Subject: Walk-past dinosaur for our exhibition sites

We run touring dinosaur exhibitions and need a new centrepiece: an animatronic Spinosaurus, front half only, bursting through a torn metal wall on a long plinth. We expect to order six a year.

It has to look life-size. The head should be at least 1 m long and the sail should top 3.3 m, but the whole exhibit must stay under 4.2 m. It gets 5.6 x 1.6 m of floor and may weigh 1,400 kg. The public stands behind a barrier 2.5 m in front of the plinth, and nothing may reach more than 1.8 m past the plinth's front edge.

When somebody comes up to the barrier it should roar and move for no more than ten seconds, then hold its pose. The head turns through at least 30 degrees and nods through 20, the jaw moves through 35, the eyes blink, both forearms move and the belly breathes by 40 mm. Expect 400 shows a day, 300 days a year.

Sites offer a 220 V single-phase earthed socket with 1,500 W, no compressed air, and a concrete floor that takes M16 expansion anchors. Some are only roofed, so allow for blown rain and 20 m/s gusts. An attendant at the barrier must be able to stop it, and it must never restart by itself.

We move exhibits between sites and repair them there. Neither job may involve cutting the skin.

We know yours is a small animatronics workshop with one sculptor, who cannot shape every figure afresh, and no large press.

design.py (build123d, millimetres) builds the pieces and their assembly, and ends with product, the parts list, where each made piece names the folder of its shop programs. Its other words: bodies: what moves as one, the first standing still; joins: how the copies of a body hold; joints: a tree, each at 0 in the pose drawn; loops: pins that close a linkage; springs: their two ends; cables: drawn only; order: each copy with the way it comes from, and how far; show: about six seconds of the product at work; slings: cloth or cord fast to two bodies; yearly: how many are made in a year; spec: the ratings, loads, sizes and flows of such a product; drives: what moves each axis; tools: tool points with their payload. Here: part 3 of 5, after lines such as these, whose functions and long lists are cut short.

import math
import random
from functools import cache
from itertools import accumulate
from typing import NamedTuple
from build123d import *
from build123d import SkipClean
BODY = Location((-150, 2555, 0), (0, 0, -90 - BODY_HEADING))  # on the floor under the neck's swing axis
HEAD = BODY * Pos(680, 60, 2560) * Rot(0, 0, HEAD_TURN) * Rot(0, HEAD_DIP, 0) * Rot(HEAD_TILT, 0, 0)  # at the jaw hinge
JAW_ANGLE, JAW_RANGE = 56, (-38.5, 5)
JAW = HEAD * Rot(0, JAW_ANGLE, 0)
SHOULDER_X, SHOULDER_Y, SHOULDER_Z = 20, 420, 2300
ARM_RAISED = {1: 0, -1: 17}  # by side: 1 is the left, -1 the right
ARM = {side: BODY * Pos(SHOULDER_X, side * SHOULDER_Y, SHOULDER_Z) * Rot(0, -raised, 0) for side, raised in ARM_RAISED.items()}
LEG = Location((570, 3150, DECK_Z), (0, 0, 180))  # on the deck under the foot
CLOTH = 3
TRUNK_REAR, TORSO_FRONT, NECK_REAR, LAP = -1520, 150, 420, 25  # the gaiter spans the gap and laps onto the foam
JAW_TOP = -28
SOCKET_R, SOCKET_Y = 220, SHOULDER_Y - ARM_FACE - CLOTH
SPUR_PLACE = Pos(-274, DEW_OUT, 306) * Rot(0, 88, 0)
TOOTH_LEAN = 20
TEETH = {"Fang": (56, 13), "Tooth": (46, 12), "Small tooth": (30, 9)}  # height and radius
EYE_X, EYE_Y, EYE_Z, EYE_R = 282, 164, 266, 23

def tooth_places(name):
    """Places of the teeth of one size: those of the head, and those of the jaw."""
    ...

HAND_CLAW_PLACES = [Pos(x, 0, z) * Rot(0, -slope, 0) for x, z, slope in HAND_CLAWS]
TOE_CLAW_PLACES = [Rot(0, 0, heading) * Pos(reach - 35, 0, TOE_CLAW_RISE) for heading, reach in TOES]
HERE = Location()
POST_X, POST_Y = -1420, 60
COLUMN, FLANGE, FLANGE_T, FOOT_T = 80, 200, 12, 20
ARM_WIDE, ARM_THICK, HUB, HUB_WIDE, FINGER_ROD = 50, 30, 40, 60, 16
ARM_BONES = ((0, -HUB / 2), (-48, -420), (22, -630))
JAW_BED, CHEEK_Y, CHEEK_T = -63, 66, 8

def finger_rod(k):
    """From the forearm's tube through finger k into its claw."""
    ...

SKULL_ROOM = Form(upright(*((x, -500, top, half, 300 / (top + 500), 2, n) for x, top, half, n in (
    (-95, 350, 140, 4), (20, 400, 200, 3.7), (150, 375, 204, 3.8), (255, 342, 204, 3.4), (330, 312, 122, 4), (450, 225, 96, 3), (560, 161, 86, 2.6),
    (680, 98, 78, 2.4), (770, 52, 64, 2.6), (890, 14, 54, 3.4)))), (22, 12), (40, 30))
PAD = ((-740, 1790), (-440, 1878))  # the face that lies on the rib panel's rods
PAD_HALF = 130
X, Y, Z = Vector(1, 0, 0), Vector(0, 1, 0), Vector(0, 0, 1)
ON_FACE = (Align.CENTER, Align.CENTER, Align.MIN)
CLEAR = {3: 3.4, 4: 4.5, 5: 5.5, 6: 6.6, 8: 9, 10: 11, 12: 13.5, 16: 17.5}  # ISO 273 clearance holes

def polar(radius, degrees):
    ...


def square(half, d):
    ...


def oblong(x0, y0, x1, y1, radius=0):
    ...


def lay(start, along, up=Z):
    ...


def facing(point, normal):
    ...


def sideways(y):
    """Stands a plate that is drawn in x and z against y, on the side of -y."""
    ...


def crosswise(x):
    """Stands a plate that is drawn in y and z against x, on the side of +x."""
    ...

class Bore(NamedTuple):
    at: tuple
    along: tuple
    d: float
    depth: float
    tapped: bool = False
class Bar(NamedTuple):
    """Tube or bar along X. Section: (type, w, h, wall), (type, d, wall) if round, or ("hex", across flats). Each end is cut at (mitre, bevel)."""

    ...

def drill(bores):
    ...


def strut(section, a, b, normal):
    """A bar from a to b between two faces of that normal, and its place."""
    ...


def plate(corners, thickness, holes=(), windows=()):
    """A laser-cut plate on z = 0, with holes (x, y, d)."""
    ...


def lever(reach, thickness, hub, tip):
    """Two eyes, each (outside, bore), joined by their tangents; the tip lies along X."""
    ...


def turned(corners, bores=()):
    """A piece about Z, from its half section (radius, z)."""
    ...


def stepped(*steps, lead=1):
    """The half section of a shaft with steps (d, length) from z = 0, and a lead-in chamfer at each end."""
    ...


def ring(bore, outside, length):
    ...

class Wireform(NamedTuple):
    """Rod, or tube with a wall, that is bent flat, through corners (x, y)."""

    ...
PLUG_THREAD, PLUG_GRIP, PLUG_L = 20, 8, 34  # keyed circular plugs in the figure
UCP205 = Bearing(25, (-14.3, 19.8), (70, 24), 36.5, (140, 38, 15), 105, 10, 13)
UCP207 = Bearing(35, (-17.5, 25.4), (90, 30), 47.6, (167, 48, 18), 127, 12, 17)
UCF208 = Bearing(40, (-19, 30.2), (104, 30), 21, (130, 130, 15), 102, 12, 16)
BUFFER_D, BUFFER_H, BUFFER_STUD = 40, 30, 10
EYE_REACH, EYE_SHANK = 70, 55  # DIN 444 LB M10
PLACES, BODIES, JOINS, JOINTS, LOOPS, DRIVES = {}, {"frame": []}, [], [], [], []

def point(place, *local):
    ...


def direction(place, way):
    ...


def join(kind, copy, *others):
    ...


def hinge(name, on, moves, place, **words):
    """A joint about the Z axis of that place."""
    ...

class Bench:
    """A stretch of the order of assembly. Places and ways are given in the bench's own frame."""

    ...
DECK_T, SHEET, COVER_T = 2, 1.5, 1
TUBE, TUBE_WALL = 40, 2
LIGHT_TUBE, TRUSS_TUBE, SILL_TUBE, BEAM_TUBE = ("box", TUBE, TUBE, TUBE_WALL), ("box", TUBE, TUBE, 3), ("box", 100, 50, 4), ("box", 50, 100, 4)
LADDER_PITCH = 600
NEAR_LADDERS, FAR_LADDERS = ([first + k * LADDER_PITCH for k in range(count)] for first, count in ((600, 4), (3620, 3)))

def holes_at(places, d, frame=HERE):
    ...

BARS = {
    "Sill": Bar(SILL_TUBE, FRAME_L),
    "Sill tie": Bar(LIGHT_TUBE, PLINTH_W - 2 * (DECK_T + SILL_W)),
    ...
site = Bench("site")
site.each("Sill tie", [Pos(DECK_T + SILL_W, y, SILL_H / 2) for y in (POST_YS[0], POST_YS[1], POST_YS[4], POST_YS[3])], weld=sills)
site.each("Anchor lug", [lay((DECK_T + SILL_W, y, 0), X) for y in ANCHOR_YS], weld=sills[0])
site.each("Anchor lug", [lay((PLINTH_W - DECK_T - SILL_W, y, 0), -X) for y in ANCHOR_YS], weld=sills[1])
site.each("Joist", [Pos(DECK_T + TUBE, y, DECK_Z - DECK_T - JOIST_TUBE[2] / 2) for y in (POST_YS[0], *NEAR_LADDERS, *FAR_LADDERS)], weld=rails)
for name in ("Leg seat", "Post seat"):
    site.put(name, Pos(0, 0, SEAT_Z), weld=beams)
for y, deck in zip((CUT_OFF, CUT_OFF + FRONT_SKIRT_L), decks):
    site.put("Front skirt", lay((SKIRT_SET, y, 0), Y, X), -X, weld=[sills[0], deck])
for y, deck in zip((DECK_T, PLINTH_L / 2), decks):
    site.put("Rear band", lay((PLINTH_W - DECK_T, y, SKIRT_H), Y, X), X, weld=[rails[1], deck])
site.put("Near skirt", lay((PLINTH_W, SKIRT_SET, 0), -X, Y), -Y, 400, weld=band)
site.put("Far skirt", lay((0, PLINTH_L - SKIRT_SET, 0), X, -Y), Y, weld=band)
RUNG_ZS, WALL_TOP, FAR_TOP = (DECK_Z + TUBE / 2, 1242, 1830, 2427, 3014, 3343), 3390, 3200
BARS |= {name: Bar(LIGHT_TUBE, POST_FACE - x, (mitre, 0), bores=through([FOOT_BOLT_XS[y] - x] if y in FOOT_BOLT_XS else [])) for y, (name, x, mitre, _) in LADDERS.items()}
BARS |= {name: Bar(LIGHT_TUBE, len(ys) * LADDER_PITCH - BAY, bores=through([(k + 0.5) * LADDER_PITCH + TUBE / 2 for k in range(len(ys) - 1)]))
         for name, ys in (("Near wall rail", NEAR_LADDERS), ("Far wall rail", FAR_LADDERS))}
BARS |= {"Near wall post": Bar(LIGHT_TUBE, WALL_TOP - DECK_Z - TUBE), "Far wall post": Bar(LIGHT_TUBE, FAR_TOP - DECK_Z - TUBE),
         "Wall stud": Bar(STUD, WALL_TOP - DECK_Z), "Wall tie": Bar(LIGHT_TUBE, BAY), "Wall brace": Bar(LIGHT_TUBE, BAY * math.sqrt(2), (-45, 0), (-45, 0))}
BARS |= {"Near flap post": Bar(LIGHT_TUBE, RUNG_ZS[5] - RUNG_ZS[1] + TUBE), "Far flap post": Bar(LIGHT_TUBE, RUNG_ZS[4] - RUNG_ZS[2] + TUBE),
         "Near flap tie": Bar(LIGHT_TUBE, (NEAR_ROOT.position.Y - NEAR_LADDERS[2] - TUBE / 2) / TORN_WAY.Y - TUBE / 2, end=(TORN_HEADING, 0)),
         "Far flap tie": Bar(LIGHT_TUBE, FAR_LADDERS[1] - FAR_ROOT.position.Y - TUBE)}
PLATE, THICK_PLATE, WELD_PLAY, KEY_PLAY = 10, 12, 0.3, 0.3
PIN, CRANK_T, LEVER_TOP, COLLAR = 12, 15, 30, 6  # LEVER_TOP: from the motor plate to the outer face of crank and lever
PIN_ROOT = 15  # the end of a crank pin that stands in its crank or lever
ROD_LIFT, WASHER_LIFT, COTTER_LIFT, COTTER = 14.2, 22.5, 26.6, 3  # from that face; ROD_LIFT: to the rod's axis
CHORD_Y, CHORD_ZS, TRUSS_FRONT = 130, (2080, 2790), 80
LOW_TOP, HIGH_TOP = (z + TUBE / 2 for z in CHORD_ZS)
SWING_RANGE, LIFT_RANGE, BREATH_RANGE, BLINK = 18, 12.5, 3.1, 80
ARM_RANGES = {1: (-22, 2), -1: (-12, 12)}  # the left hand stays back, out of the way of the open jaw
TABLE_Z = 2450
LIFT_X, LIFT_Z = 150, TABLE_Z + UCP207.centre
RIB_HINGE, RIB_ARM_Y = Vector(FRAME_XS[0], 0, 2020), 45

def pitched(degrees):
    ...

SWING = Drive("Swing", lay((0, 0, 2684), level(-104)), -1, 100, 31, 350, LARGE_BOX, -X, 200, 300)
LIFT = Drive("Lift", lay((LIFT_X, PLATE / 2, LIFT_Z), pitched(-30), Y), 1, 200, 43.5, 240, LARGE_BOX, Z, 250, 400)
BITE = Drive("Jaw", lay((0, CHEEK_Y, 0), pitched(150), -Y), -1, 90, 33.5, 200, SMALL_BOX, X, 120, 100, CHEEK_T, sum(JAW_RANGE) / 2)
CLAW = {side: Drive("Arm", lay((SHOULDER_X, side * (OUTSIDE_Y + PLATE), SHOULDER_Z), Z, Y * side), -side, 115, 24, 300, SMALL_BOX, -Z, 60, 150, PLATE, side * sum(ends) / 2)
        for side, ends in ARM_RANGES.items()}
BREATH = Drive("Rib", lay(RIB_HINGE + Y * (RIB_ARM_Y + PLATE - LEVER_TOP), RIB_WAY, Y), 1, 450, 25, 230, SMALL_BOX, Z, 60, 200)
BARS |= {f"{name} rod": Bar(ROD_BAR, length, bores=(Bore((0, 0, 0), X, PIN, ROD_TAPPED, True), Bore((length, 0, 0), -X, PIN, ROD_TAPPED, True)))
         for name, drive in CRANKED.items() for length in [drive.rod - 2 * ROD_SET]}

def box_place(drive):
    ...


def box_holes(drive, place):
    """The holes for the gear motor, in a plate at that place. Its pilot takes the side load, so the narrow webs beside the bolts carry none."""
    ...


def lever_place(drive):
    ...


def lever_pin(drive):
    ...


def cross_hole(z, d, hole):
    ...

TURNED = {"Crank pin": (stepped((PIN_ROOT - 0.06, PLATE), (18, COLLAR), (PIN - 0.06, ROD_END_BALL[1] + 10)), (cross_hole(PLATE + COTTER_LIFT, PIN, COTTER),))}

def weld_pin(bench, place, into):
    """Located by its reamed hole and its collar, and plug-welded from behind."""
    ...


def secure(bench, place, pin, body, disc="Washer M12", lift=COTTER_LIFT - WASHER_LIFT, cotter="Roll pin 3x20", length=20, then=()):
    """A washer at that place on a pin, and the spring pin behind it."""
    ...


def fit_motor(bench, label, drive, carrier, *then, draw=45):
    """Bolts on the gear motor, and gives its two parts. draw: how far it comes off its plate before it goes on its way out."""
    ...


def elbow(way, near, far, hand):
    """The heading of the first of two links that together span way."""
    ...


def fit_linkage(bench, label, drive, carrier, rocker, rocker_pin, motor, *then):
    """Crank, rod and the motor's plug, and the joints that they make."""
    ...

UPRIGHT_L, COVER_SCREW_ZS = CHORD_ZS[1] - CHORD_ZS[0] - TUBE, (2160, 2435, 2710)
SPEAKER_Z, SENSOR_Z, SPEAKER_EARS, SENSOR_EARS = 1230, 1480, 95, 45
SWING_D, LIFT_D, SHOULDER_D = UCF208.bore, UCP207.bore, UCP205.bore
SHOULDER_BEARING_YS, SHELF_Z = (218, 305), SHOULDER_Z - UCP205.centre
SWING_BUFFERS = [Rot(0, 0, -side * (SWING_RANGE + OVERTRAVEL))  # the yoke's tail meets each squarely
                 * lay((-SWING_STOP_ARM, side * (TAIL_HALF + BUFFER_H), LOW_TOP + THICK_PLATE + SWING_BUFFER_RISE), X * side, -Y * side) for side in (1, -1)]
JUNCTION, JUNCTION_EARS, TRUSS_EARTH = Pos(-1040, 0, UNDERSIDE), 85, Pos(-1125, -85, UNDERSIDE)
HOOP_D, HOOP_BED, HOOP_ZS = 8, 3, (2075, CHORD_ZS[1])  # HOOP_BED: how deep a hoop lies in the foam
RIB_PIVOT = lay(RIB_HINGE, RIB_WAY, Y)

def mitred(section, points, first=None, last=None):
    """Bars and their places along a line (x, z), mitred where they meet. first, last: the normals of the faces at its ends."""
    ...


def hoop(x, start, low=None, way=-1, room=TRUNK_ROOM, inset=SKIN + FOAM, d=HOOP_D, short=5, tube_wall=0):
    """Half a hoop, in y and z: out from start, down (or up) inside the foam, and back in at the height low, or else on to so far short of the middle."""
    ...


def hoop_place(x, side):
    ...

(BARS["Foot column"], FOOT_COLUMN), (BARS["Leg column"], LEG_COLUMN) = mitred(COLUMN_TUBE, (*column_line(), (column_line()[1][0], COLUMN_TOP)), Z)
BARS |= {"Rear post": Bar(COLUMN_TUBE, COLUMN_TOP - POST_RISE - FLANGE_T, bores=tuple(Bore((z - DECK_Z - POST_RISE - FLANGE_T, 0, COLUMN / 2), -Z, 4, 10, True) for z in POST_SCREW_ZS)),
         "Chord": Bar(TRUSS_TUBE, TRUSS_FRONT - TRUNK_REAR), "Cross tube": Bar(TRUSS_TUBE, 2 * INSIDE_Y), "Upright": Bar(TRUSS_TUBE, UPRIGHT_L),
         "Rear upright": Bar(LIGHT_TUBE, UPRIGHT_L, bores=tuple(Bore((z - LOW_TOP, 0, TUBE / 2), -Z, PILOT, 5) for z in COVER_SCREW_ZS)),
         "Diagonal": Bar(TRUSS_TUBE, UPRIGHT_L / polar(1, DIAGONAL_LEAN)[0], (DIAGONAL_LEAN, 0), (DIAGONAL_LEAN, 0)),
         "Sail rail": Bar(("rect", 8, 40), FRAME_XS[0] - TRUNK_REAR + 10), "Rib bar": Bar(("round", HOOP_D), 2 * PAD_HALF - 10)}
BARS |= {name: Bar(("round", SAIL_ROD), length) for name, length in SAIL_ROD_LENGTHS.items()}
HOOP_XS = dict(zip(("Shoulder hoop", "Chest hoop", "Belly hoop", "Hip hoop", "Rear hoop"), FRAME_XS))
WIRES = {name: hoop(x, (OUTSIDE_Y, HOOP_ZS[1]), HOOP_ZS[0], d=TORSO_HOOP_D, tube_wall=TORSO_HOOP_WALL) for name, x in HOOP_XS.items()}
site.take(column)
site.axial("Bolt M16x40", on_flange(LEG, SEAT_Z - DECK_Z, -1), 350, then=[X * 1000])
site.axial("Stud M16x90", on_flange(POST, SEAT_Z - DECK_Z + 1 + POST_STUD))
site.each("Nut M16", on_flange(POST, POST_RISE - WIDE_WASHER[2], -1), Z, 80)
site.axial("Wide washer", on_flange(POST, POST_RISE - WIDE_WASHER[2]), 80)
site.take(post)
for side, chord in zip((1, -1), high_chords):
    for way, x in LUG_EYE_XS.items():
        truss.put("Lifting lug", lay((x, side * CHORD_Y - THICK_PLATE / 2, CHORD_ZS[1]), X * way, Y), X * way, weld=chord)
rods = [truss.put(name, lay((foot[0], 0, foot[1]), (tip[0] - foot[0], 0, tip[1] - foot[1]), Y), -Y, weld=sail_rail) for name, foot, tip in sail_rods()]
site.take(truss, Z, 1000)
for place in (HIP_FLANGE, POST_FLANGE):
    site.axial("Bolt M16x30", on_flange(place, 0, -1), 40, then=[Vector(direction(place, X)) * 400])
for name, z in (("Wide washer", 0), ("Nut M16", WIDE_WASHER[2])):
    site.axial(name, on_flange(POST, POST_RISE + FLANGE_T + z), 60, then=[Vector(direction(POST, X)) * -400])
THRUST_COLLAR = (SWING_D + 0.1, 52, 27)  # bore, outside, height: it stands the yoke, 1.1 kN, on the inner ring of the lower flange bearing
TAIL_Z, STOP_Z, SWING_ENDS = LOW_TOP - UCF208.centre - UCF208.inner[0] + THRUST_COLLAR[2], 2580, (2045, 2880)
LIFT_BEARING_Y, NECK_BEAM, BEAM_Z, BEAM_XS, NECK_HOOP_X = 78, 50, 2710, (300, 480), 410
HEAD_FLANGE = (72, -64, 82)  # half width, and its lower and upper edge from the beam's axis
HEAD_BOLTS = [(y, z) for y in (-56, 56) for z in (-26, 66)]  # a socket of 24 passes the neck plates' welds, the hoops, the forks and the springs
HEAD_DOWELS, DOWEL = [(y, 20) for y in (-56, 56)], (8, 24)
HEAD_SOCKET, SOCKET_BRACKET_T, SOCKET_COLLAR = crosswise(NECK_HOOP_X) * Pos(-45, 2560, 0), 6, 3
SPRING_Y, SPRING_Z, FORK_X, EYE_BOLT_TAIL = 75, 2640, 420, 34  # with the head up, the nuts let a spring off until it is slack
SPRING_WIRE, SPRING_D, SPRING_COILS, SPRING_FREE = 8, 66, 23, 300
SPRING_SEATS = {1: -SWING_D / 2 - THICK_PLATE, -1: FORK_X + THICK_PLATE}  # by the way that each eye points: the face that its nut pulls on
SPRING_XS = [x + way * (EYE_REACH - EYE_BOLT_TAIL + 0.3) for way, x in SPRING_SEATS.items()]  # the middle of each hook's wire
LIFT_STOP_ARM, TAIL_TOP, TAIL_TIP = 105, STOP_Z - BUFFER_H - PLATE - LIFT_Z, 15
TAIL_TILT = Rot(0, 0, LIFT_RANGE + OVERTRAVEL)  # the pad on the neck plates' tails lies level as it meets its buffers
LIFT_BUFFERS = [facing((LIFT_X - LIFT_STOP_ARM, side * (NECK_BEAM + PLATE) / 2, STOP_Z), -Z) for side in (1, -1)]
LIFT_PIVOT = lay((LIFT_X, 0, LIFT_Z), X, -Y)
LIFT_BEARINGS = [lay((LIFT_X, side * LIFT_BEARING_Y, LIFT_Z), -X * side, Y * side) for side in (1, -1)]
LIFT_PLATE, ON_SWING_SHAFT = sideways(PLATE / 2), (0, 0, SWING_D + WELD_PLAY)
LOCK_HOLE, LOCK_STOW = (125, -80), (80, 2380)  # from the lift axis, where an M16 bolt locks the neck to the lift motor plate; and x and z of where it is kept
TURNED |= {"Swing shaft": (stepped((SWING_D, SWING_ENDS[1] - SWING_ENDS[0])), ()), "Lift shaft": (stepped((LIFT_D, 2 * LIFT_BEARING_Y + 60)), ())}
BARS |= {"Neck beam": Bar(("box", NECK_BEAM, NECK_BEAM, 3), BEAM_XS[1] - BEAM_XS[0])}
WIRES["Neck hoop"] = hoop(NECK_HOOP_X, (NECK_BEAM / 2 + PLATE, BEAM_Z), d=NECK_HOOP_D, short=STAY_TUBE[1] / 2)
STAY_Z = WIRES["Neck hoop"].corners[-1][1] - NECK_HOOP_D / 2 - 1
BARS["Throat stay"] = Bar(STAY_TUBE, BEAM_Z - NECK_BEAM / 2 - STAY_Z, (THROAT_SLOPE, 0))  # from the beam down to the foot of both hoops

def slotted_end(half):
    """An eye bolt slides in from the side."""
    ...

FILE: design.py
def make_spring_anchor():
    return plate((*slotted_end(30), *((-x, -y, r) for x, y, r in slotted_end(30))), THICK_PLATE)


def make_spring_fork():
    return plate(((NECK_BEAM / 2 + PLATE, -18), *slotted_end(18), (NECK_BEAM / 2 + PLATE, 18)), THICK_PLATE)


def make_swing_lever():
    return lever(SWING.reach, PLATE, (70, ON_SWING_SHAFT[2]), (32, PIN_ROOT))


def neck_plate(*belly, holes=()):
    """About the lift axis. Its tail carries the pad that meets the buffers if the rod should fail."""
    front, top = BEAM_XS[1] - LIFT_X, BEAM_Z + NECK_BEAM / 2 - LIFT_Z
    tip = -LIFT_STOP_ARM - BUFFER_D / 2
    tail = [(*point(TAIL_TILT, x, y, 0)[:2], r) for x, y, r in ((20, TAIL_TOP, 30), (tip, TAIL_TOP, 2), (tip, TAIL_TOP - TAIL_TIP, 5))]
    corners = (*tail, (-15, -42, 20), *belly, (front, 152), (front, top), (BEAM_XS[0] - LIFT_X, top, 10))
    return plate(corners, PLATE, ((0, 0, LIFT_D + WELD_PLAY), *holes), (((55, 40, 10), (110, 30, 10), (215, 115, 10), (215, 175, 10), (150, 175, 10)),))


def make_right_neck_plate():
    return neck_plate((70, -42, 40))


def make_left_neck_plate():
    return neck_plate((178, -132, 20), (207, -92, 20), (125, -10, 30), holes=holes_at([lever_pin(LIFT)], PIN_ROOT, LIFT_PIVOT) + ((*LOCK_HOLE, CLEAR[16]),))


def head_flange(bolt, dowel):
    half, low, high = HEAD_FLANGE
    return plate(oblong(-half, low, half, high, 16), PLATE, (*((*at, bolt) for at in HEAD_BOLTS), *((*at, dowel) for at in HEAD_DOWELS), (0, 0, 20)))


def make_neck_flange():
    return head_flange(CLEAR[10], DOWEL[0] + 0.1)


def make_head_flange():
    return head_flange(10, DOWEL[0])


def make_balance_spring():
    """An extension spring with a hook at each end, drawn as the tube that its coils fill"""
    return ring(SPRING_D - 2 * SPRING_WIRE, SPRING_D, SPRING_XS[1] - SPRING_XS[0])


inside = site.at(BODY)
yoke = Bench("yoke", BODY, "yoke")
shaft = yoke.put("Swing shaft", Pos(0, 0, SWING_ENDS[0]))
tail = yoke.put("Stop tail", Pos(0, 0, TAIL_Z), -Z, weld=shaft)
table = yoke.put("Yoke table", Pos(0, 0, TABLE_Z - THICK_PLATE), Z, 500, weld=shaft)
yoke.put("Lift motor plate", LIFT_PLATE, X, weld=[shaft, tail, table])
yoke.put("Stop shelf", Pos(0, 0, STOP_Z), Z, 400, weld=shaft)
yoke.put("Spring anchor", crosswise(SPRING_SEATS[1]) * Pos(0, SPRING_Z, 0), -X, weld=shaft)
swing_pin = weld_pin(yoke, lever_pin(SWING), yoke.put("Swing lever", lever_place(SWING), weld=shaft))
yoke.put("Thrust collar", Pos(0, 0, TAIL_Z - THRUST_COLLAR[2]), -Z, 120)
yoke.axial("Buffer", LIFT_BUFFERS, 15)
lift_motor = fit_motor(yoke, "neck lift", LIFT, "yoke")
yoke.axial("Bolt M16x40", [facing((LOCK_STOW[0], PLATE / 2, LOCK_STOW[1]), Y)], 45)  # the neck's lock bolt, where it is kept

neck_beam = Bench("neck beam", BODY, "neck")
shaft = neck_beam.put("Lift shaft", facing((LIFT_X, -LIFT_BEARING_Y - 30, LIFT_Z), Y))
cheeks = [neck_beam.put(name, Pos(0, y, 0) * LIFT_PIVOT, Y * side, weld=shaft)
          for name, y, side in (("Left neck plate", NECK_BEAM / 2 + PLATE, 1), ("Right neck plate", -NECK_BEAM / 2, -1))]
neck_beam.put("Stop pad", LIFT_PIVOT * TAIL_TILT * lay((-LIFT_STOP_ARM, TAIL_TOP, 0), X, Y), weld=cheeks)
beam = neck_beam.put("Neck beam", Pos(BEAM_XS[0], 0, BEAM_Z), weld=cheeks)
neck_beam.put("Neck flange", crosswise(BEAM_XS[1]) * Pos(0, BEAM_Z, 0), X, weld=[beam, *cheeks])
stay = neck_beam.put("Throat stay", lay((NECK_HOOP_X, 0, STAY_Z), Z, Y), -Z, weld=beam)
neck_beam.put("Socket bracket", HEAD_SOCKET * Pos(0, 0, -SOCKET_BRACKET_T), -Y, weld=stay)
for side, cheek in zip((1, -1), cheeks):
    neck_beam.put("Neck hoop", hoop_place(NECK_HOOP_X, side), Y * side, weld=[cheek, stay])
    neck_beam.put("Spring fork", hoop_place(FORK_X + THICK_PLATE * (side < 0), side) * Pos(0, SPRING_Z, 0), Y * side, weld=cheek)
lift_pin = weld_pin(neck_beam, lever_pin(LIFT), cheeks[0])
neck_beam.axial("Head socket", [HEAD_SOCKET], 20)
for place in LIFT_BEARINGS:
    neck_beam.bearing("UCP207", UCP207, place, "yoke")
yoke.take(neck_beam, X, 400)
yoke.bolt_down(UCP207, LIFT_BEARINGS, 35)
fit_linkage(yoke, "neck lift", LIFT, "yoke", "neck", lift_pin, lift_motor)

swing_motor = fit_motor(inside, "neck swing", SWING, "frame", X * 900)
for place in SWING_BUFFERS:
    inside.axial("Buffer", [place], 15)
inside.take(yoke, X, 400)
for place in (facing((0, 0, LOW_TOP - UCF208.centre), -Z), Pos(0, 0, HIGH_TOP + THICK_PLATE + UCF208.centre)):
    place = lay(place.position, X, direction(place, Z))
    inside.bearing("UCF208", UCF208, place, "frame", "yoke")
    inside.bolt_down(UCF208, [place], 30)
fit_linkage(inside, "neck swing", SWING, "frame", "yoke", swing_pin, swing_motor, Y * 20, X * -1700)
hinge("neck swing", "frame", "yoke", BODY * Pos(0, 0, TAIL_Z), range=[-SWING_RANGE, SWING_RANGE])
hinge("neck lift", "yoke", "neck", BODY * LIFT_PIVOT, range=[-LIFT_RANGE, LIFT_RANGE])

# ---------------------------------------------------------------- shoulders and arm frames
SIDES = {1: "left", -1: "right"}
SHOULDER_START, CROSS_BOLT = 178, 10.1
SHOULDER_L = SHOULDER_Y + HUB - SHOULDER_START
TURNED["Shoulder shaft"] = (stepped((SHOULDER_D, SHOULDER_L - HUB), (SHOULDER_D - 0.05, HUB)), (cross_hole(SHOULDER_L - HUB / 2, SHOULDER_D, CROSS_BOLT),))
(BARS["Upper arm"], UPPER_ARM), (BARS["Forearm"], FOREARM) = mitred(("box", ARM_WIDE, ARM_THICK, 2), ARM_BONES, -Z)
BARS["Arm hub"] = Bar(("rect", HUB_WIDE, HUB), HUB, bores=(Bore((0, 0, 0), X, SHOULDER_D, HUB), Bore((HUB / 2, HUB_WIDE / 2, 0), -Y, CROSS_BOLT, HUB_WIDE)))
FINGER_RODS = ("Thumb rod", "Middle finger rod", "Outer finger rod")
WIRES |= {name: Wireform(FINGER_ROD, 1.5 * FINGER_ROD, finger_rod(k)) for k, name in enumerate(FINGER_RODS)}


def make_arm_lever():
    return lever(CLAW[1].reach, PLATE, (50, SHOULDER_D + WELD_PLAY), (28, PIN_ROOT))


for side, name in SIDES.items():
    label, drive = f"{name} arm", CLAW[side]
    motor = fit_motor(inside, label, drive, "frame", Y * side * -40, X * -1500)
    shoulder = Bench(f"{name} shoulder", BODY, label)
    shaft = shoulder.put("Shoulder shaft", lay((SHOULDER_X, side * SHOULDER_START, SHOULDER_Z), pitched(ARM_RAISED[side]), Y * side))
    pin = weld_pin(shoulder, lever_pin(drive), shoulder.put("Arm lever", lever_place(drive), -Y * side, weld=shaft))
    bearings = [lay((SHOULDER_X, side * y, SHOULDER_Z), -X * side, Y * side) for y in SHOULDER_BEARING_YS]
    for place in bearings:
        shoulder.bearing("UCP205", UCP205, place, "frame")
    inside.take(shoulder, Y * side, 300)
    inside.bolt_down(UCP205, bearings, 30)
    fit_linkage(inside, label, drive, "frame", label, pin, motor)
    hinge(label, "frame", label, BODY * facing((SHOULDER_X, side * sum(SHOULDER_BEARING_YS) / 2, SHOULDER_Z), -Y), range=list(ARM_RANGES[side]))

# ---------------------------------------------------------------- breathing: a rib panel under the chest
RIB_DROP = point(RIB_PIVOT.inverse(), PAD[0][0], 0, PAD[0][1])[1] + HOOP_D - 1  # the arms' lower edge; the rods are bedded in the pad
RIB_ROD_XS, RIB_SPAN = (370, 460, 550, 640), 2 * (RIB_ARM_Y + PLATE) + 0.5
TURNED["Rib pin"] = (stepped((18, COLLAR), (PIN - 0.2, RIB_SPAN + 10)), (cross_hole(COLLAR + RIB_SPAN + COTTER_LIFT - WASHER_LIFT, PIN, COTTER),))


def make_rib_arm():
    return plate(((-18, -18, 12), (330, RIB_DROP), (655, RIB_DROP, 5), (655, RIB_DROP + 20, 5), (BREATH.reach + 10, 22, 40), (-18, 18, 12)), PLATE,
                 ((0, 0, PIN), (BREATH.reach, 0, PIN_ROOT)))


rib_motor = fit_motor(inside, "breathing", BREATH, "frame", Z * -600)
ribs = Bench("rib panel", BODY * RIB_PIVOT, "ribs")
rib_arms = ribs.each("Rib arm", [Pos(0, 0, z) for z in (RIB_ARM_Y, -RIB_ARM_Y - PLATE)])
rib_rods = ribs.each("Rib bar", [lay((x, RIB_DROP - HOOP_D / 2, 5 - PAD_HALF), Z, X) for x in RIB_ROD_XS], -Y, weld=rib_arms)
rib_pin = weld_pin(ribs, RIB_PIVOT.inverse() * lever_pin(BREATH), rib_arms[0])
inside.take(ribs, -Z, 300)
pin = inside.put("Rib pin", RIB_PIVOT * Pos(0, 0, -RIB_SPAN / 2 - COLLAR), -Y, 200)
secure(inside, RIB_PIVOT * Pos(0, 0, RIB_SPAN / 2), pin, "frame")
fit_linkage(inside, "breathing", BREATH, "frame", "ribs", rib_pin, rib_motor, Z * 300, X * -1200)
hinge("breathing", "frame", "ribs", BODY * RIB_PIVOT, range=[-BREATH_RANGE, BREATH_RANGE])

# ---------------------------------------------------------------- skull, jaw and eyelids, in the head's frame
CAGE_TUBE, SKULL_BACK, BULKHEAD_X, NOSE_X = ("tube", 15, 2.5), -120, 198, 880
JAW_PIN, JAW_HUB, JAW_HUB_BORE, JAW_BUSH = 20, 40, 22, (24, 20)
JAW_RAIL_T, JAW_RAIL_Y, JAW_TIE_D, JAW_TIE_XS = 6, 20, 16, range(180, 861, 170)
JAW_SPAN, HUB_L = 2 * (CHEEK_Y + CHEEK_T), 2 * CHEEK_Y - 1
# Each lid turns about a fore-and-aft axis through its eye, and comes down to the lower lid. A double horn on the servo pushes both.
LID_SHAFT, LID_BUSH, LID_BUSH_L, LID_PIN, LID_REACH, LID_LEVER_T, STALK_DROP = 6, 8, 8, 4, 25, 6, 14
LID_R, LID_T, LID_ARC, LID_OPEN, LOWER_LID_ARC, LID_GAP = 24.5, 2.5, 135, 45, 90, 1.2  # LID_OPEN: its edge, above the level; LID_GAP: between the shut lids
LID_HUB, LID_BOSS, LID_SEAT = (12, -37.5), (13, -74, -38), 10  # diameter, and ends along X from the eye's centre; how deep the shaft lies in the hub
LID_LINK, LID_LEVER_X = math.hypot(EYE_Y, LID_REACH), EYE_X + LID_BOSS[1] - 0.5 - LID_LEVER_T
EYES = {side: Pos(EYE_X, side * EYE_Y, EYE_Z) for side in SIDES}
BRACKET_X, BRACKET_Y, BRACKET_FOOT = -46, CHEEK_Y + CHEEK_T - EYE_Y, (16, 6, 50)  # from the left eye's centre
BRACKET_SCREWS = [facing((BRACKET_X, BRACKET_Y + BRACKET_FOOT[1], z), Y) for z in (-17, 17)]
SERVO, SERVO_PLUG, SERVO_PLUG_SIZE = crosswise(BULKHEAD_X - CHEEK_T) * Pos(0, EYE_Z + LID_REACH, 0), lay((10, -4, -22), X, -Y), (8, 3, 14)
SERVO_PLUG_PRESS = 0.04
SERVO_SCREWS = [facing((x, y, -2.5), -Z) for x in (-14, 34) for y in (-5, 5)]  # standard servo, 48 x 10
IN_HEAD, IN_JAW = HEAD.inverse() * BODY, HEAD.inverse() * JAW
BACK_NORMAL = Vector(direction(IN_HEAD.inverse(), X))
STUB_X = BEAM_XS[1] + 2 * PLATE
BARS["Head stub"] = Bar(TRUSS_TUBE, (SKULL_BACK - point(IN_HEAD, STUB_X, 0, BEAM_Z)[0]) / BACK_NORMAL.X,
                        end=tuple(-math.degrees(math.atan(v / BACK_NORMAL.X)) for v in (BACK_NORMAL.Y, BACK_NORMAL.Z)))
RIDGE = strut(CAGE_TUBE, (BULKHEAD_X, 0, 345), (NOSE_X, 0, -10), X)
LIP_RAILS = [strut(CAGE_TUBE, (BULKHEAD_X, side * 55, 105), (NOSE_X, side * 22, -60), X) for side in SIDES]
SKULL_HOOP_X = 110

WIRES["Skull hoop"] = hoop(SKULL_HOOP_X, (CHEEK_Y + CHEEK_T, 302), None, 1, SKULL_ROOM, 0)
BARS |= {"Ridge rail": RIDGE[0], "Lip rail": LIP_RAILS[0][0], "Jaw tie": Bar(("round", JAW_TIE_D), 2 * JAW_RAIL_Y)}
TURNED |= {
    "Jaw hub": (((JAW_HUB_BORE / 2, JAW_BUSH[1]), (JAW_BUSH[0] / 2, JAW_BUSH[1]), (JAW_BUSH[0] / 2, 0.5), (JAW_BUSH[0] / 2 + 0.5, 0), (JAW_HUB / 2, 0), (JAW_HUB / 2, HUB_L), (JAW_BUSH[0] / 2 + 0.5, HUB_L),
                 (JAW_BUSH[0] / 2, HUB_L - 0.5), (JAW_BUSH[0] / 2, HUB_L - JAW_BUSH[1]), (JAW_HUB_BORE / 2, HUB_L - JAW_BUSH[1])), ()),
    "Jaw pin": (stepped((28, 4), (JAW_PIN + 0.06, CHEEK_T), (JAW_PIN - 0.06, JAW_SPAN + 12 - CHEEK_T)), (cross_hole(4 + JAW_SPAN + 5.1, JAW_PIN, 4),)),
    "Lid pin": (stepped((8, 2), (5, 2.5), (LID_PIN + 0.03, LID_LEVER_T), lead=0.3), ()),
    "Lid shaft": (stepped((LID_SHAFT, EYE_X + LID_HUB[1] + LID_SEAT - LID_LEVER_X), lead=0.5), ())}
CHEEK = ((-22, -22, 20), (24, -22, 20), (60, 44, 30), (205, 44, 30), (298, 185, 30), (298, 268, 12), (250, 297, 10), (220, 297, 4), (220, 260, 6), (203, 260, 6), (203, 325, 4),
         (-40, 300, 30), (SKULL_BACK, 200), (SKULL_BACK, 70), (-40, 30, 30))  # a lid's link passes through the notch
CHEEK_HOLES = ((0, 0, JAW_PIN), (EYE_X, EYE_Z - STALK_DROP, 6.1), *holes_at([EYES[1] * screw for screw in BRACKET_SCREWS], 4, sideways(0)))
TEMPLE = ((215, 95, 8), (278, 192, 10), (278, 228, 10), (215, 228, 10))
CHEEK_PLACES = {1: sideways(CHEEK_Y + CHEEK_T), -1: sideways(-CHEEK_Y)}
LID_SET_SCREW, HORN_SET_SCREW = Bore((-8, 0, LID_LEVER_T / 2), X, 3, 6, True), Bore((0, -8, LID_LEVER_T / 2), Y, 3, 6, True)


def make_left_cheek_plate():
    """The gear motor's shaft slides down the slot into the window, so that the motor comes out through the mouth."""
    x, _, z = box_place(BITE).position
    slot = BITE.box.key[1] + 1
    window = (*oblong(-85, 75, 165, 150, 20)[:3], (x + slot, 150, 5), (x + slot, z), (x - slot, z), (x - slot, 150, 5), (-85, 150, 20))
    return plate(CHEEK, CHEEK_T, CHEEK_HOLES + box_holes(BITE, CHEEK_PLACES[1]), (window, oblong(90, 180, 165, 290, 20), TEMPLE))


def make_right_cheek_plate():
    """Its window lets a spanner reach the jaw's drive."""
    window = ((-85, 80, 20), (165, 70, 20), (165, 295, 20), (-25, 275, 20), (-85, 190, 20))
    return plate(CHEEK, CHEEK_T, CHEEK_HOLES, (window, TEMPLE))


def make_skull_back():
    return plate(oblong(-CHEEK_Y, 72, CHEEK_Y, 192), PLATE)


def make_bulkhead():
    corners, z = ((-CHEEK_Y, 85), (CHEEK_Y, 85), (CHEEK_Y, 315), (20, 357, 10), (-20, 357, 10), (-CHEEK_Y, 315)), SERVO.position.Z
    return plate(corners, CHEEK_T, holes_at([SERVO * screw for screw in SERVO_SCREWS], 3, crosswise(0)), (oblong(-46, 130, 46, 262, 15), oblong(-10.3, z - 10.3, 30.3, z + 10.3)))


def make_nose_plate():
    return plate(((-34, -73, 8), (34, -73, 8), (34, -45, 8), (12, 2, 8), (-12, 2, 8), (-34, -45, 8)), CHEEK_T)


def make_jaw_rail():
    """Bedded in the foam, and clear of the tongue."""
    low = JAW_BED - 1
    corners = ((15, low, 15), (NOSE_X, low, 5), (NOSE_X, low + 20, 5), (42, JAW_TOP - 2, 5), (28, 30, 22), (-30, 30, 22), (-30, -25, 15))
    return plate(corners, JAW_RAIL_T, ((0, 0, JAW_HUB + WELD_PLAY),))


def make_jaw_lever():
    return lever(BITE.reach, PLATE, (60, JAW_HUB + WELD_PLAY), (28, PIN_ROOT))


def lid_lever_blank():
    return lever(LID_REACH, LID_LEVER_T, (-2 * LID_SET_SCREW.at[0], LID_SHAFT), (12, LID_PIN))


@cache
def make_lid_lever():
    blank = lid_lever_blank()
    with BuildPart() as part:
        add(blank)
        drill([LID_SET_SCREW])
    return part.part


def make_lid_link():
    return lever(LID_LINK, DECK_T, (11, 5.2), (11, 5.2))


def servo_horn_blank():
    tip, hub = LID_REACH + 6, -HORN_SET_SCREW.at[1]
    half = ((-6, -hub, 10), (6, -hub, 10), (tip, -5.5, 4), (tip, 5.5, 4))
    return plate((*half, *((-x, -y, r) for x, y, r in half)), LID_LEVER_T, ((0, 0, LID_SHAFT), (LID_REACH, 0, LID_PIN), (-LID_REACH, 0, LID_PIN)))


def make_servo_horn():
    blank = servo_horn_blank()
    with BuildPart() as part:
        add(blank)
        drill([HORN_SET_SCREW])
    return part.part


def lune(radius, first, arc, rear):
    """A lid's shell about the left eye's centre, from the angle first above +Y; rear: the latitude at which it ends behind."""
    with BuildPart() as part:
        with BuildSketch(Plane.XY.rotated((first, 0, 0))):
            with BuildLine():
                inner, outer = (ThreePointArc(*(polar(r, angle) for angle in (6, 90, 90 + rear))) for r in (radius, LID_R + LID_T))
                Line(inner @ 0, outer @ 0)
                Line(inner @ 1, outer @ 1)
            make_face()
        revolve(axis=Axis.X, revolution_arc=arc)
    return part.part


@cache
def make_left_eyelid():
    """Its hub is open toward the skull, and is glued over the shaft as the eye goes in."""
    (d, rear), shell, seat_d = LID_HUB, lune(LID_R, LID_OPEN, LID_ARC, 84), LID_SHAFT + 0.1
    with BuildPart() as part:
        add(shell)
        with BuildSketch(Plane.YZ.offset(rear)):
            Circle(d / 2)
        extrude(amount=-rear - LID_R - 0.2)
        with BuildSketch(Plane.YZ.offset(rear)), Locations((-d / 2, 0)):
            SlotCenterToCenter(d, seat_d)
        extrude(amount=LID_SEAT + 0.2, mode=Mode.SUBTRACT)
    return part.part


def make_right_eyelid():
    return make_left_eyelid().mirror(Plane.XZ)


def make_lower_lid():
    shell = lune(EYE_R + 0.05, -LOWER_LID_ARC / 2, LOWER_LID_ARC, 70)
    with BuildPart() as part:
        add(shell)
        for side in SIDES:
            split(bisect_by=Plane((0, 0, 0), z_dir=(0, *polar(1, side * (LOWER_LID_ARC / 2 - 90)))).offset(LID_GAP))
    return part.part


@cache
def make_lid_bracket():
    """About the left eye's centre; turned over, it serves the right."""
    d, rear, front = LID_BOSS
    with BuildPart() as part:
        with BuildSketch(Plane.YZ.offset(rear)):
            Circle(d / 2)
        extrude(amount=front - rear)
        with Locations((BRACKET_X, BRACKET_Y, 0)):
            Box(*BRACKET_FOOT, align=(Align.CENTER, Align.MIN, Align.CENTER))
            Box(BRACKET_FOOT[0], -BRACKET_Y, d - 1, align=(Align.CENTER, Align.MIN, Align.CENTER))
        drill([Bore((rear, 0, 0), X, LID_SHAFT + 1, front - rear), Bore((rear, 0, 0), X, LID_BUSH, LID_BUSH_L), Bore((front, 0, 0), -X, LID_BUSH, LID_BUSH_L)])
        drill([Bore(screw.position, -Y, CLEAR[4], BRACKET_FOOT[1]) for screw in BRACKET_SCREWS])
    return part.part


@cache
def eye():
    with BuildPart() as part:
        Sphere(EYE_R, rotation=(0, 0, 90))
        with BuildSketch():
            with Locations((-STALK_DROP, 0)):
                Circle(3)
        extrude(amount=CHEEK_Y - EYE_Y)
    return part.part


def servo_case():
    with BuildPart() as part:
        with Locations((10, 0, -29)):
            Box(40, 20, 39, align=ON_FACE)
        with Locations((10, 0, -2.5)):
            Box(54, 20, 2.5, align=ON_FACE)
        with Locations(*SERVO_SCREWS):
            Hole(CLEAR[3] / 2, 2.5)
        drill([Bore((0, 0, 10), -Z, LID_SHAFT + 0.1, 8)])
        with Locations(SERVO_PLUG):
            Box(*SERVO_PLUG_SIZE, align=ON_FACE, mode=Mode.SUBTRACT)
    return part.part


def servo_plug():
    with BuildPart() as part:
        Box(SERVO_PLUG_SIZE[0] + SERVO_PLUG_PRESS, *SERVO_PLUG_SIZE[1:], align=ON_FACE)
    return part.part


def servo_output():
    return turned(((0, 2), (LID_SHAFT / 2, 2), (LID_SHAFT / 2, 17.5), (0, 17.5)))


skull = Bench("head", HEAD, "neck")
cheeks = [skull.put("Left cheek plate", CHEEK_PLACES[1])]
back, bulkhead = (skull.put(name, crosswise(x), -Y, weld=cheeks) for name, x in (("Skull back", SKULL_BACK), ("Bulkhead", BULKHEAD_X - CHEEK_T)))
cheeks += [skull.put("Right cheek plate", CHEEK_PLACES[-1], -Y, weld=[back, bulkhead])]
stub = skull.put("Head stub", IN_HEAD * Pos(STUB_X, 0, BEAM_Z), -X, weld=back)
neck_end = skull.put("Head flange", IN_HEAD * crosswise(STUB_X - PLATE) * Pos(0, BEAM_Z, 0), -X, weld=stub)
snout = [skull.put("Ridge rail", RIDGE[1], X, weld=bulkhead), *skull.each("Lip rail", [place for _, place in LIP_RAILS], X, weld=bulkhead)]
skull.put("Nose plate", crosswise(NOSE_X), X, weld=snout)
skull_hoops = [skull.put("Skull hoop", hoop_place(SKULL_HOOP_X, side), Y * side, weld=cheek) for side, cheek in zip(SIDES, cheeks)]
skull.axial("Dowel 8x24", [IN_HEAD * facing((STUB_X, y, BEAM_Z + z), -X) for y, z in HEAD_DOWELS], 15, press=neck_end)

mandible = Bench("jaw frame", JAW, "jaw")
hub = mandible.put("Jaw hub", facing((0, -HUB_L / 2, 0), Y))
jaw_rails = [mandible.put("Jaw rail", sideways(side * JAW_RAIL_Y + JAW_RAIL_T * (side > 0)), Y * side, weld=hub) for side in SIDES]
mandible.each("Jaw tie", [lay((x, -JAW_RAIL_Y, JAW_BED + JAW_TIE_D / 2 + 1), Y) for x in JAW_TIE_XS], weld=jaw_rails)
jaw_lever = mandible.put("Jaw lever", IN_JAW.inverse() * lever_place(BITE), Y, weld=hub)
jaw_lever_pin = weld_pin(mandible, IN_JAW.inverse() * lever_pin(BITE), jaw_lever)
for side in SIDES:
    mandible.axial("Jaw bush", [facing((0, side * (HUB_L / 2 - JAW_BUSH[1]), 0), Y * side)], 30, press=hub)
skull.take(mandible, -Z, 300)
JAW_PIVOT = lay((0, 0, 0), X, Y)
pin = skull.put("Jaw pin", JAW_PIVOT * Pos(0, 0, -JAW_SPAN / 2 - 4), -Y, 200, press=cheeks[1])
secure(skull, JAW_PIVOT * Pos(0, 0, JAW_SPAN / 2), pin, "neck", "Washer M20", 5.1, "Roll pin 4x28", 28)
hinge("jaw", "neck", "jaw", HEAD * JAW_PIVOT, range=list(JAW_RANGE))

HORN = Pos(LID_LEVER_X - SERVO.position.X, 0, 0) * SERVO * Rot(0, 0, BLINK / 2 - 90)
horn, lid_shafts = skull.put("Servo horn", HORN, X, 20, "servo horn", [Z * -110, X * 100, Y * 300]), []
hinge("servo horn", "neck", "servo horn", HEAD * HORN)
for side, name in SIDES.items():
    lid, link, place = f"{name} lid", f"{name} lid link", EYES[side] * Rot(90 - 90 * side, 0, 0)
    bearing = Bench(f"{name} lid bracket", HEAD, "neck")
    bracket = bearing.put("Lid bracket", place)
    for x, way in zip(LID_BOSS[1:], (-1, 1)):
        bearing.axial("Lid bush", [place * facing((x - way * LID_BUSH_L, 0, 0), X * way)], 15, press=bracket)
    skull.take(bearing, Y * side, 50)
    skull.axial("Screw M4x12", [place * screw for screw in BRACKET_SCREWS], 20)
    pivot, horn_eye = Vector(LID_LEVER_X, side * EYE_Y, EYE_Z), HORN * Pos(-side * LID_REACH, 0, LID_LEVER_T)
    span = horn_eye.position - pivot
    place = lay(pivot, Y, X) * Rot(0, 0, elbow(Vector(span.Y, span.Z), LID_REACH, LID_LINK, -side))
    lid_shafts.append(skull.put("Lid shaft", place, X, 60, lid))
    lid_lever, lever_eye = skull.put("Lid lever", place, -X, 20, lid), place * Pos(LID_REACH, 0, LID_LEVER_T)
    skull.axial("Set screw M3x5", [place * facing(LID_SET_SCREW.at, -X)], 10, lid)
    skull.put("Lid link", lay(horn_eye.position + X * 0.25, way := lever_eye.position - horn_eye.position, X), way, 200, link)
    for end, copy, body in ((horn_eye, horn, "servo horn"), (lever_eye, lid_lever, lid)):
        skull.put("Lid pin", end * facing((0, 0, 4.5), -Z), X, 12, body, press=copy)
    hinge(link, "servo horn", link, HEAD * horn_eye * Pos(0, 0, 1.25))
    if side > 0:
        hinge("eyelids", "neck", lid, HEAD * facing(pivot, -X), range=[0, BLINK])
    else:
        hinge(lid, "neck", lid, HEAD * place)
    LOOPS.append({"between": [link, lid], "at": point(HEAD * lever_eye, 0, 0, 1.25), "axis": direction(HEAD, X)})

# ---------------------------------------------------------------- cheek and throat webs: coated stretch cloth between palate and tongue
WEB_HINGE, WEB_TAPER, WEB_TOP, WEB_FOOT, THROAT_X = 255, 0.28, 19, -9, 165  # half width at the hinge, its taper, and the bedded edges
GAPE = pitched(-JAW_ANGLE / 2)
WEB_EDGE = [Vector(-5, 0, WEB_TOP), Vector(point(IN_JAW, -5, 0, WEB_FOOT)), Vector(point(IN_JAW, 262, 0, WEB_FOOT)), GAPE * 205, Vector(330, 0, WEB_TOP)]
CHEEK_WEBS = [lay(Y * (side * WEB_HINGE + CLOTH / 2), GAPE - Y * (side * WEB_TAPER), (GAPE - Y * (side * WEB_TAPER)).cross(pitched(90 - JAW_ANGLE / 2))) for side in SIDES]
THROAT_ENDS = Vector(point(IN_JAW, THROAT_X, 0, WEB_FOOT)), Vector(THROAT_X, 0, WEB_TOP)
THROAT_WEB = lay(THROAT_ENDS[0], Y, Y.cross(THROAT_ENDS[1] - THROAT_ENDS[0]))


def make_cheek_web():
    return plate(tuple((p.dot(GAPE) * math.hypot(1, WEB_TAPER), p.dot(pitched(90 - JAW_ANGLE / 2)), 120 * (k == 3)) for k, p in enumerate(WEB_EDGE)), CLOTH)


def make_throat_web():
    half = WEB_HINGE - WEB_TAPER * THROAT_ENDS[0].dot(GAPE) - 2 * CLOTH
    return plate(oblong(-half, 0, half, (THROAT_ENDS[1] - THROAT_ENDS[0]).length), CLOTH)


# ---------------------------------------------------------------- dressing the skeleton
# The seams between hides are filled with silicone and painted over; they are drawn open
# The seam behind the head is not filled: a soft 6 mm silicone cord is pressed in dry, and pulled out before the head comes off
# Ways in for service. Mouth, with webs and palate off: the jaw motor and the servo, which go in that way after the foam.
#   Flank patch: the swing, arm and rib motors come out here; the rib motor's crank and bolts are reached behind the belly patch and pad,
#   the left arm's behind the gaiters. Gaiters: yoke, lift drive, springs, shoulder bearings, head bolts and head plug. Rear cover: junction box.
#   Before the lift rod comes off, the neck is driven up and its springs are let off and slipped out; then it is driven home and locked with the M16 bolt
#   that is kept in the lift motor plate. At home the nuts are too short of thread to slacken a spring: if the motor is dead, the springs stay on.
# Delivery, with no skin cut: the walls are unbolted and slung by their top ties, and the head comes off its flange. The body, with its arms, leg
#   and post, is unbolted from the deck, lifted by its four lugs and laid in a cradle. Forks go under the plinth's top rails once the rear skirts are off.
def dress(bench, name, way, travel, *glued):
    """Glues on a piece of foam with its skin."""
    mould = Bench(f"{name.lower()} with skin", bench.frame, bench.body)
    core, cover = mould.put(f"{name} foam", HERE), mould.enter(f"{name} skin", HERE)
    mould.steps.append({"put": [cover], "in_place": "poured"})
    bench.take(mould, way, travel)
    join("overmould", cover, core)
    join("glue", core, *glued)
    return core


def set_teeth(bench, jaw_index, gum):
    for name in TEETH:
        bench.each(name, tooth_places(name)[jaw_index], pitched(90 + TOOTH_LEAN) if jaw_index else -Z, 70, glue=gum)


head_foam = dress(skull, "Head", Z, 500, snout[0], *skull_hoops)
mouth = skull.at(JAW, "jaw")
jaw_foam = dress(mouth, "Jaw", -Z, 200, *jaw_rails)
jaw_motor = fit_motor(skull, "jaw", BITE, "neck", Z * -125, X * 50, Y * 36, Z * -50, X * 50, Z * -70, Y * 300, draw=4)
fit_linkage(skull, "jaw", BITE, "neck", "jaw", jaw_lever_pin, jaw_motor)
servo = skull.step([skull.enter("Servo", SERVO), skull.enter("Servo output", SERVO, "servo horn")], -X, 50, [Z * -320, Y * -400])
skull.axial("Screw M3x8", [SERVO * screw for screw in SERVO_SCREWS], 15)
skull.axial("Set screw M3x5", [HORN * facing(HORN_SET_SCREW.at, -Y)], 10, "servo horn")
skull.axial("Servo plug", [SERVO * SERVO_PLUG], 300, press=servo[0])
DRIVES.append({"joint": "eyelids", "by": servo, "rated": 0.8, "peak": 2.4, "speed": 330})
set_teeth(skull, 0, palate := skull.put("Palate", HERE, X - Z, 200, glue=head_foam))
set_teeth(mouth, 1, tongue := mouth.put("Tongue", HERE, X + Z, 150, glue=jaw_foam))
webs = [skull.put("Throat web", THROAT_WEB, GAPE, 200, glue=[palate, tongue])]
webs += [skull.put("Cheek web", place, Y * side, 100, glue=[palate, tongue]) for place, side in zip(CHEEK_WEBS, SIDES)]
for (side, name), cheek, lid_shaft in zip(SIDES.items(), cheeks, lid_shafts):
    orbit = Bench(f"{name} eye", HEAD * EYES[side], "neck")
    ball = orbit.put("Eye", lay((0, 0, 0), Z, Y * side), glue=cheek)
    orbit.put("Lower lid", Rot(90 + side * (LID_OPEN - BLINK - LOWER_LID_ARC / 2 - 90), 0, 0), -Z, 40, glue=ball)
    orbit.put(f"{name.title()} eyelid", HERE, Z * 2 - Y * side, 40, f"{name} lid", glue=lid_shaft)
    skull.take(orbit, Y * side, 200)

springs, SPRING_BODIES = [], {1: "yoke", -1: "neck"}
for side, name in SIDES.items():
    adjuster = Bench(f"{name} spring", BODY, "yoke")
    springs.append(adjuster.put("Balance spring", lay((SPRING_XS[0], side * SPRING_Y, SPRING_Z), Y * side, X)))
    seats = {way: lay((x, side * SPRING_Y, SPRING_Z), Z, X * way) for way, x in SPRING_SEATS.items()}
    for way, place in seats.items():
        adjuster.put("Eye bolt", place * Pos(0, 0, -EYE_BOLT_TAIL), -X * way, 40, SPRING_BODIES[way])
        adjuster.put("Nut M10", place * Pos(0, 0, THICK_PLATE), -X * way, EYE_SHANK, SPRING_BODIES[way])
    inside.take(adjuster, Y * side, 60, [X * 600])
    for way, place in seats.items():
        inside.axial("Nut M10", [place * Rot(180, 0, 0)], EYE_BOLT_TAIL + 5, SPRING_BODIES[way], then=[Y * side * 400])

neck_foams = [dress(site.at(BODY, "neck"), f"{name.title()} neck", Y * side, 400, f"Neck hoop-{k + 1}", stay) for k, (side, name) in enumerate(SIDES.items())]
inside.take(skull, X, 500)
inside.axial("Bolt M10x20", [facing((BEAM_XS[1], y, BEAM_Z + z), -X) for y, z in HEAD_BOLTS], 30, "neck")
inside.axial("Head plug", [HEAD_SOCKET * Pos(0, 0, SOCKET_COLLAR)], PLUG_GRIP + 2, "neck", then=[Y * -60, X * -120, Y * -400])


def fit_unit(name, place, ears, *then):
    """A bought unit, held by a screw through each ear."""
    inside.put(name, place, Vector(direction(place, Z)), 60, then=then)
    inside.axial("Screw M4x8", [place * Pos(0, side * ears, UNIT_EAR) for side in SIDES], 20)


UNIT_EAR, JUNCTION_BOX, SPEAKER_BOX, SENSOR_BOX = 3, (120, 140, 75), (130, 160, 130), (56, 64, 45)
SPEAKER, SENSOR = (crosswise(POST_X + COLUMN / 2) * Pos(POST_Y, z, 0) for z in (SPEAKER_Z, SENSOR_Z))


@cache
def eared_unit(size, ears, front=0):
    with BuildPart() as part:
        with BuildSketch():
            RectangleRounded(*size[:2], 8)
        extrude(amount=size[2])
        Box(24, 2 * ears + 16, UNIT_EAR, align=ON_FACE)
        with Locations((0, ears, UNIT_EAR), (0, -ears, UNIT_EAR)):
            Hole(CLEAR[4] / 2, UNIT_EAR)
        if front:
            with Locations((0, 0, size[2])):
                Cone(front / 2, front / 4, 10, align=ON_FACE)
    return part.part


for unit in (("Junction box", JUNCTION, JUNCTION_EARS, X * -700), ("Speaker", SPEAKER, SPEAKER_EARS), ("Sensor", SENSOR, SENSOR_EARS)):
    fit_unit(*unit)
inside.axial("Earth stud", [TRUSS_EARTH], 20)

pad = inside.put("Belly pad", HERE, -Z, 200, "ribs", glue=rib_rods)
torso_foams = [dress(inside, f"{name.title()} torso", Y * side, 700, *(f"{hoop_name}-{k + 1}" for hoop_name in HOOP_XS)) for k, (side, name) in enumerate(SIDES.items())]
join("glue", *torso_foams)
patch = inside.put("Belly patch", HERE, -Z, 200, glue=[pad, *torso_foams])
inside.put("Flank patch", HERE, -Y, 200, glue=torso_foams[1])
shoulder_gaiters = {side: inside.put("Shoulder gaiter", facing((SHOULDER_X, side * SOCKET_Y, SHOULDER_Z), Y * side), Y * side, 150, glue=core) for side, core in zip(SIDES, torso_foams)}
gaiters = [inside.put(f"{name.title()} gaiter", HERE, Y * side, 450, glue=pair) for (side, name), *pair in zip(SIDES.items(), torso_foams, neck_foams)]
join("glue", *(dress(inside, f"{name.title()} sail", Y * side, 200, *rods) for side, name in SIDES.items()))
hind = site.at(LEG)
leg_foams = [dress(hind, f"Leg {name}", Y * side, 300, "Leg column-1") for name, side in (("inner", 1), ("outer", -1))]
join("glue", *leg_foams)
toes_foam = dress(hind, "Toes", X, 300, "Toe bracket-1")
for place, core, name in (*((place, toes_foam, "Toe claw") for place in TOE_CLAW_PLACES), (SPUR_PLACE, leg_foams[0], "Dewclaw")):
    hind.put(name, place, Vector(direction(place, X)), 60, glue=core)
for side, name in SIDES.items():
    bones = Bench(f"{name} arm", ARM[side], f"{name} arm")
    hub = bones.put("Arm hub", lay((0, 0, 0), Y * side))
    beside_rods = Pos(0, side * (FINGER_ROD + ARM_THICK) / 2, 0)
    upper = bones.put("Upper arm", beside_rods * UPPER_ARM, -Z, weld=hub)
    fore = bones.put("Forearm", beside_rods * FOREARM, -Z, weld=upper)
    finger_rods = [bones.put(finger_name, sideways(0), -Y * side, weld=fore) for finger_name in FINGER_RODS]
    inner = dress(bones, f"{name.title()} arm inner", -Y * side, 150, *finger_rods)
    limb = site.at(ARM[side], bones.body)
    limb.take(bones, Y * side, 200)
    join("glue", shoulder_gaiters[side], inner)
    limb.axial("Bolt M10x80", [facing((HUB_WIDE / 2, side * HUB / 2, 0), X)], 90)
    limb.axial("Lock nut M10", [facing((-HUB_WIDE / 2, side * HUB / 2, 0), -X)], 20)
    join("glue", inner, dress(limb, f"{name.title()} arm outer", Y * side, 200, upper, fore))
    for place, finger_copy in zip(HAND_CLAW_PLACES, finger_rods):
        limb.put("Hand claw", place, Vector(direction(place, X)), 60, glue=finger_copy)
inside.put("Rear cover", crosswise(TRUNK_REAR - COVER_T), -X, 100)
inside.axial("Sheet screw", [facing((TRUNK_REAR - COVER_T, side * CHORD_Y, z), -X) for side in SIDES for z in COVER_SCREW_ZS], 20)

# ---------------------------------------------------------------- control box behind the near wall
BOX_W, BOX_H, BOX_D, BOX_BACK, BOX_RAIL_T = 500, 600, 190, 4, 6
BOX = lay((1115, sum(NEAR_LADDERS[1:3]) / 2, RUNG_ZS[1] + TUBE / 2 + BOX_RAIL_T + BOX_H / 2), Y, X)
BOX_BOLTS = [facing((x, SHEET - BOX_H / 2, z), Y) for z in (35, 160) for x in (-200, 200)]
LID_SCREWS = [Pos(x * (BOX_W / 2 - 10), y * (BOX_H / 2 - 10), BOX_D + 3) for x, y, _ in square(1, 0)]
SUPPLY, SUPPLY_SIZE, SUPPLY_EAR = Pos(-10, -215, BOX_BACK), (295, 127, 41), 16
SUPPLY_SCREWS = [Pos(x * (SUPPLY_SIZE[0] + SUPPLY_EAR) / 2, y * 45, 2) for x, y, _ in square(1, 0)]
GEAR_RAIL, DRIVER_RAIL, DIN_L = Pos(0, 222, BOX_BACK), Pos(0, 75, BOX_BACK), 420
DIN_SCREWS = [Pos(x, 0, 1) for x in (-190, 190)]
DRIVER_XS = [-145 + 50 * k for k in range(6)]
MODULES = {"Breaker": (GEAR_RAIL, [-150], (36, 86, 70)), "Contactor": (GEAR_RAIL, [-90], (55, 86, 86)), "Fuse block": (GEAR_RAIL, [25], (140, 80, 62)),
           "Earth block": (GEAR_RAIL, [150], (40, 56, 45)), "Motor driver": (DRIVER_RAIL, DRIVER_XS, (45, 100, 110)), "Return block": (DRIVER_RAIL, [155], (40, 80, 60))}  # rail, each x, size
FUSE_XS = [MODULES["Fuse block"][1][0] + 17.5 * (k - 3.5) for k in range(8)]
BOARD, BOARD_SIZE, BOARD_T, BOARD_SCREWS, SPACER_H = Pos(0, -70, BOX_BACK + 10), (220, 100), 1.6, (105, 45), 10
BOARD_HOLES = [Pos(x * BOARD_SCREWS[0], y * BOARD_SCREWS[1], 0) for x in (-1, 0, 1) for y in (-1, 1)]
STOP_BUTTON = Pos(170, 200, BOX_D + 3)
FILTERS = {"Fan": Pos(-120, -200, BOX_D + 3), "Outlet filter": Pos(-120, 200, BOX_D + 3)}
FAN_SCREWS = [place * Pos(x, y, 12) for place in FILTERS.values() for x, y, _ in square(53, 0)]
MAINS_GLAND, PENDANT_GLAND = facing((-215, -BOX_H / 2, 100), -Y), facing((BOX_W / 2, 20, 150), X)
LOOM_SOCKET, SIGNAL_SOCKET = facing((BOX_W / 2, -60, 100), X), facing((BOX_W / 2, -160, 75), X)
SOCKETS = {"Loom": (LOOM_SOCKET, 40, 48), "Signal": (SIGNAL_SOCKET, 32, 40)}  # place, thread in the box, thread for the plug
ENTRIES = ((MAINS_GLAND, 20), (PENDANT_GLAND, 20), *(socket[:2] for socket in SOCKETS.values()))  # place, thread
EARTH_STUD, STUD_THREAD = Pos(222, 160, 7), 6
POLE_PITCH, TERMINAL_Y = 5.08, 44  # on the board: the drivers' terminals along one edge, the others along the other
DRIVER_TERMINAL_XS = (-85, -55, -25, 25, 55, 85)
TERMINAL_XS = {"24V": -94, "TRIP": -78, "START": -62, "HOME": -46, "SERVO": 12, "SENSOR": 60, "SPEAKER": 86}

BACK_THREADS = [(d, place * hole) for d, place, holes in ((4, SUPPLY, SUPPLY_SCREWS), (4, GEAR_RAIL, DIN_SCREWS), (4, DRIVER_RAIL, DIN_SCREWS), (3, BOARD, BOARD_HOLES)) for hole in holes]
BOX_THREADS = [Bore((*point(place, 0, 0, 0)[:2], BOX_BACK), -Z, d, BOX_BACK) for d, place in BACK_THREADS] + [Bore(point(place, 0, 0, -3), -Z, 5, 14) for place in LID_SCREWS]
BOX_THREADS += [Bore(place.position, direction(place, -Z), d, STUD_THREAD) for place, d in (*ENTRIES, (EARTH_STUD, 6))]
BARS["Box rail"] = Bar(("rect", TUBE, BOX_RAIL_T), LADDER_PITCH + TUBE - 10, bores=tuple(Bore((LADDER_PITCH / 2 + 15 + x, 0, BOX_RAIL_T / 2), -Z, 6, BOX_RAIL_T, True) for x in (-200, 200)))


def enclosure():
    with BuildPart() as part:
        Box(BOX_W, BOX_H, BOX_D, align=ON_FACE)
        with Locations((0, 0, BOX_BACK)):
            Box(BOX_W - 2 * SHEET, BOX_H - 2 * SHEET, BOX_D, align=ON_FACE, mode=Mode.SUBTRACT)
        with Locations(*(place * Pos(0, 0, -23) for place in LID_SCREWS)):
            Box(20, 20, 20, align=ON_FACE)
        for place, d in (*ENTRIES, (EARTH_STUD, 6)):
            with Locations(place * Pos(0, 0, -STUD_THREAD / 2)):
                Cylinder(d / 2 + 6, STUD_THREAD)
        drill(BOX_THREADS + [Bore(place.position, -Y, CLEAR[6], SHEET) for place in BOX_BOLTS])
    return part.part


def enclosure_lid():
    return plate(oblong(-BOX_W / 2, -BOX_H / 2, BOX_W / 2, BOX_H / 2), 3, holes_at(LID_SCREWS, CLEAR[5]) + holes_at([STOP_BUTTON], 22.3) + holes_at(FAN_SCREWS, 3),
                 tuple(oblong(x - 46, y - 46, x + 46, y + 46) for x, y, _ in holes_at(FILTERS.values(), 0)))


def air_filter(depth):
    """Sold with a seal in its frame, which is not drawn"""
    with BuildPart() as part:
        Box(116, 116, 12, align=ON_FACE)
        with Locations((0, 0, 12)), GridLocations(106, 106, 2, 2):
            Hole(CLEAR[3] / 2, 12)
        with Locations((0, 0, -depth)):
            Box(92, 92, depth, align=ON_FACE)
        with Locations((0, 0, 12)), GridLocations(1, 14, 1, 7):
            Box(96, 7, 12, mode=Mode.SUBTRACT)
    return part.part


def power_supply():
    with BuildPart() as part:
        Box(*SUPPLY_SIZE, align=ON_FACE)
        Box(SUPPLY_SIZE[0] + 2 * SUPPLY_EAR, SUPPLY_SIZE[1], 2, align=ON_FACE)
        with Locations(*SUPPLY_SCREWS):
            Hole(CLEAR[4] / 2, 2)
    return part.part


def din_rail():
    """EN 60715, 35 x 7.5."""
    half = ((13.5, 0), (13.5, 6.5), (17.5, 6.5), (17.5, 7.5), (12.5, 7.5), (12.5, 1))
    with BuildPart() as part:
        with BuildSketch(Plane.YZ):
            Polygon(*half, *((-y, z) for y, z in half[::-1]), align=None)
        extrude(amount=DIN_L / 2, both=True)
        with Locations(*DIN_SCREWS):
            Hole(CLEAR[4] / 2, 1)
    return part.part


def din_module(name):
    with BuildPart() as part:
        with Locations((0, 0, 4)):
            Box(*MODULES[name][2], align=ON_FACE)
            Box(200, 30, 3.5, align=ON_FACE, mode=Mode.SUBTRACT)
        with Locations((0, 0, 7)):
            Box(200, 35, 1, mode=Mode.SUBTRACT)
    return part.part


def spacer():
    return turned(((0, -BOX_BACK), (1.5, -BOX_BACK), (1.5, 0), (2.8, 0), (2.8, SPACER_H), (1.5, SPACER_H), (1.5, 2), (0, 2)))


def earth_stud():
    return turned(((0, -STUD_THREAD), (3, -STUD_THREAD), (3, 0), (7, 0), (7, 3), (5.5, 3), (5.5, 9), (3, 9), (3, 14), (0, 14)))
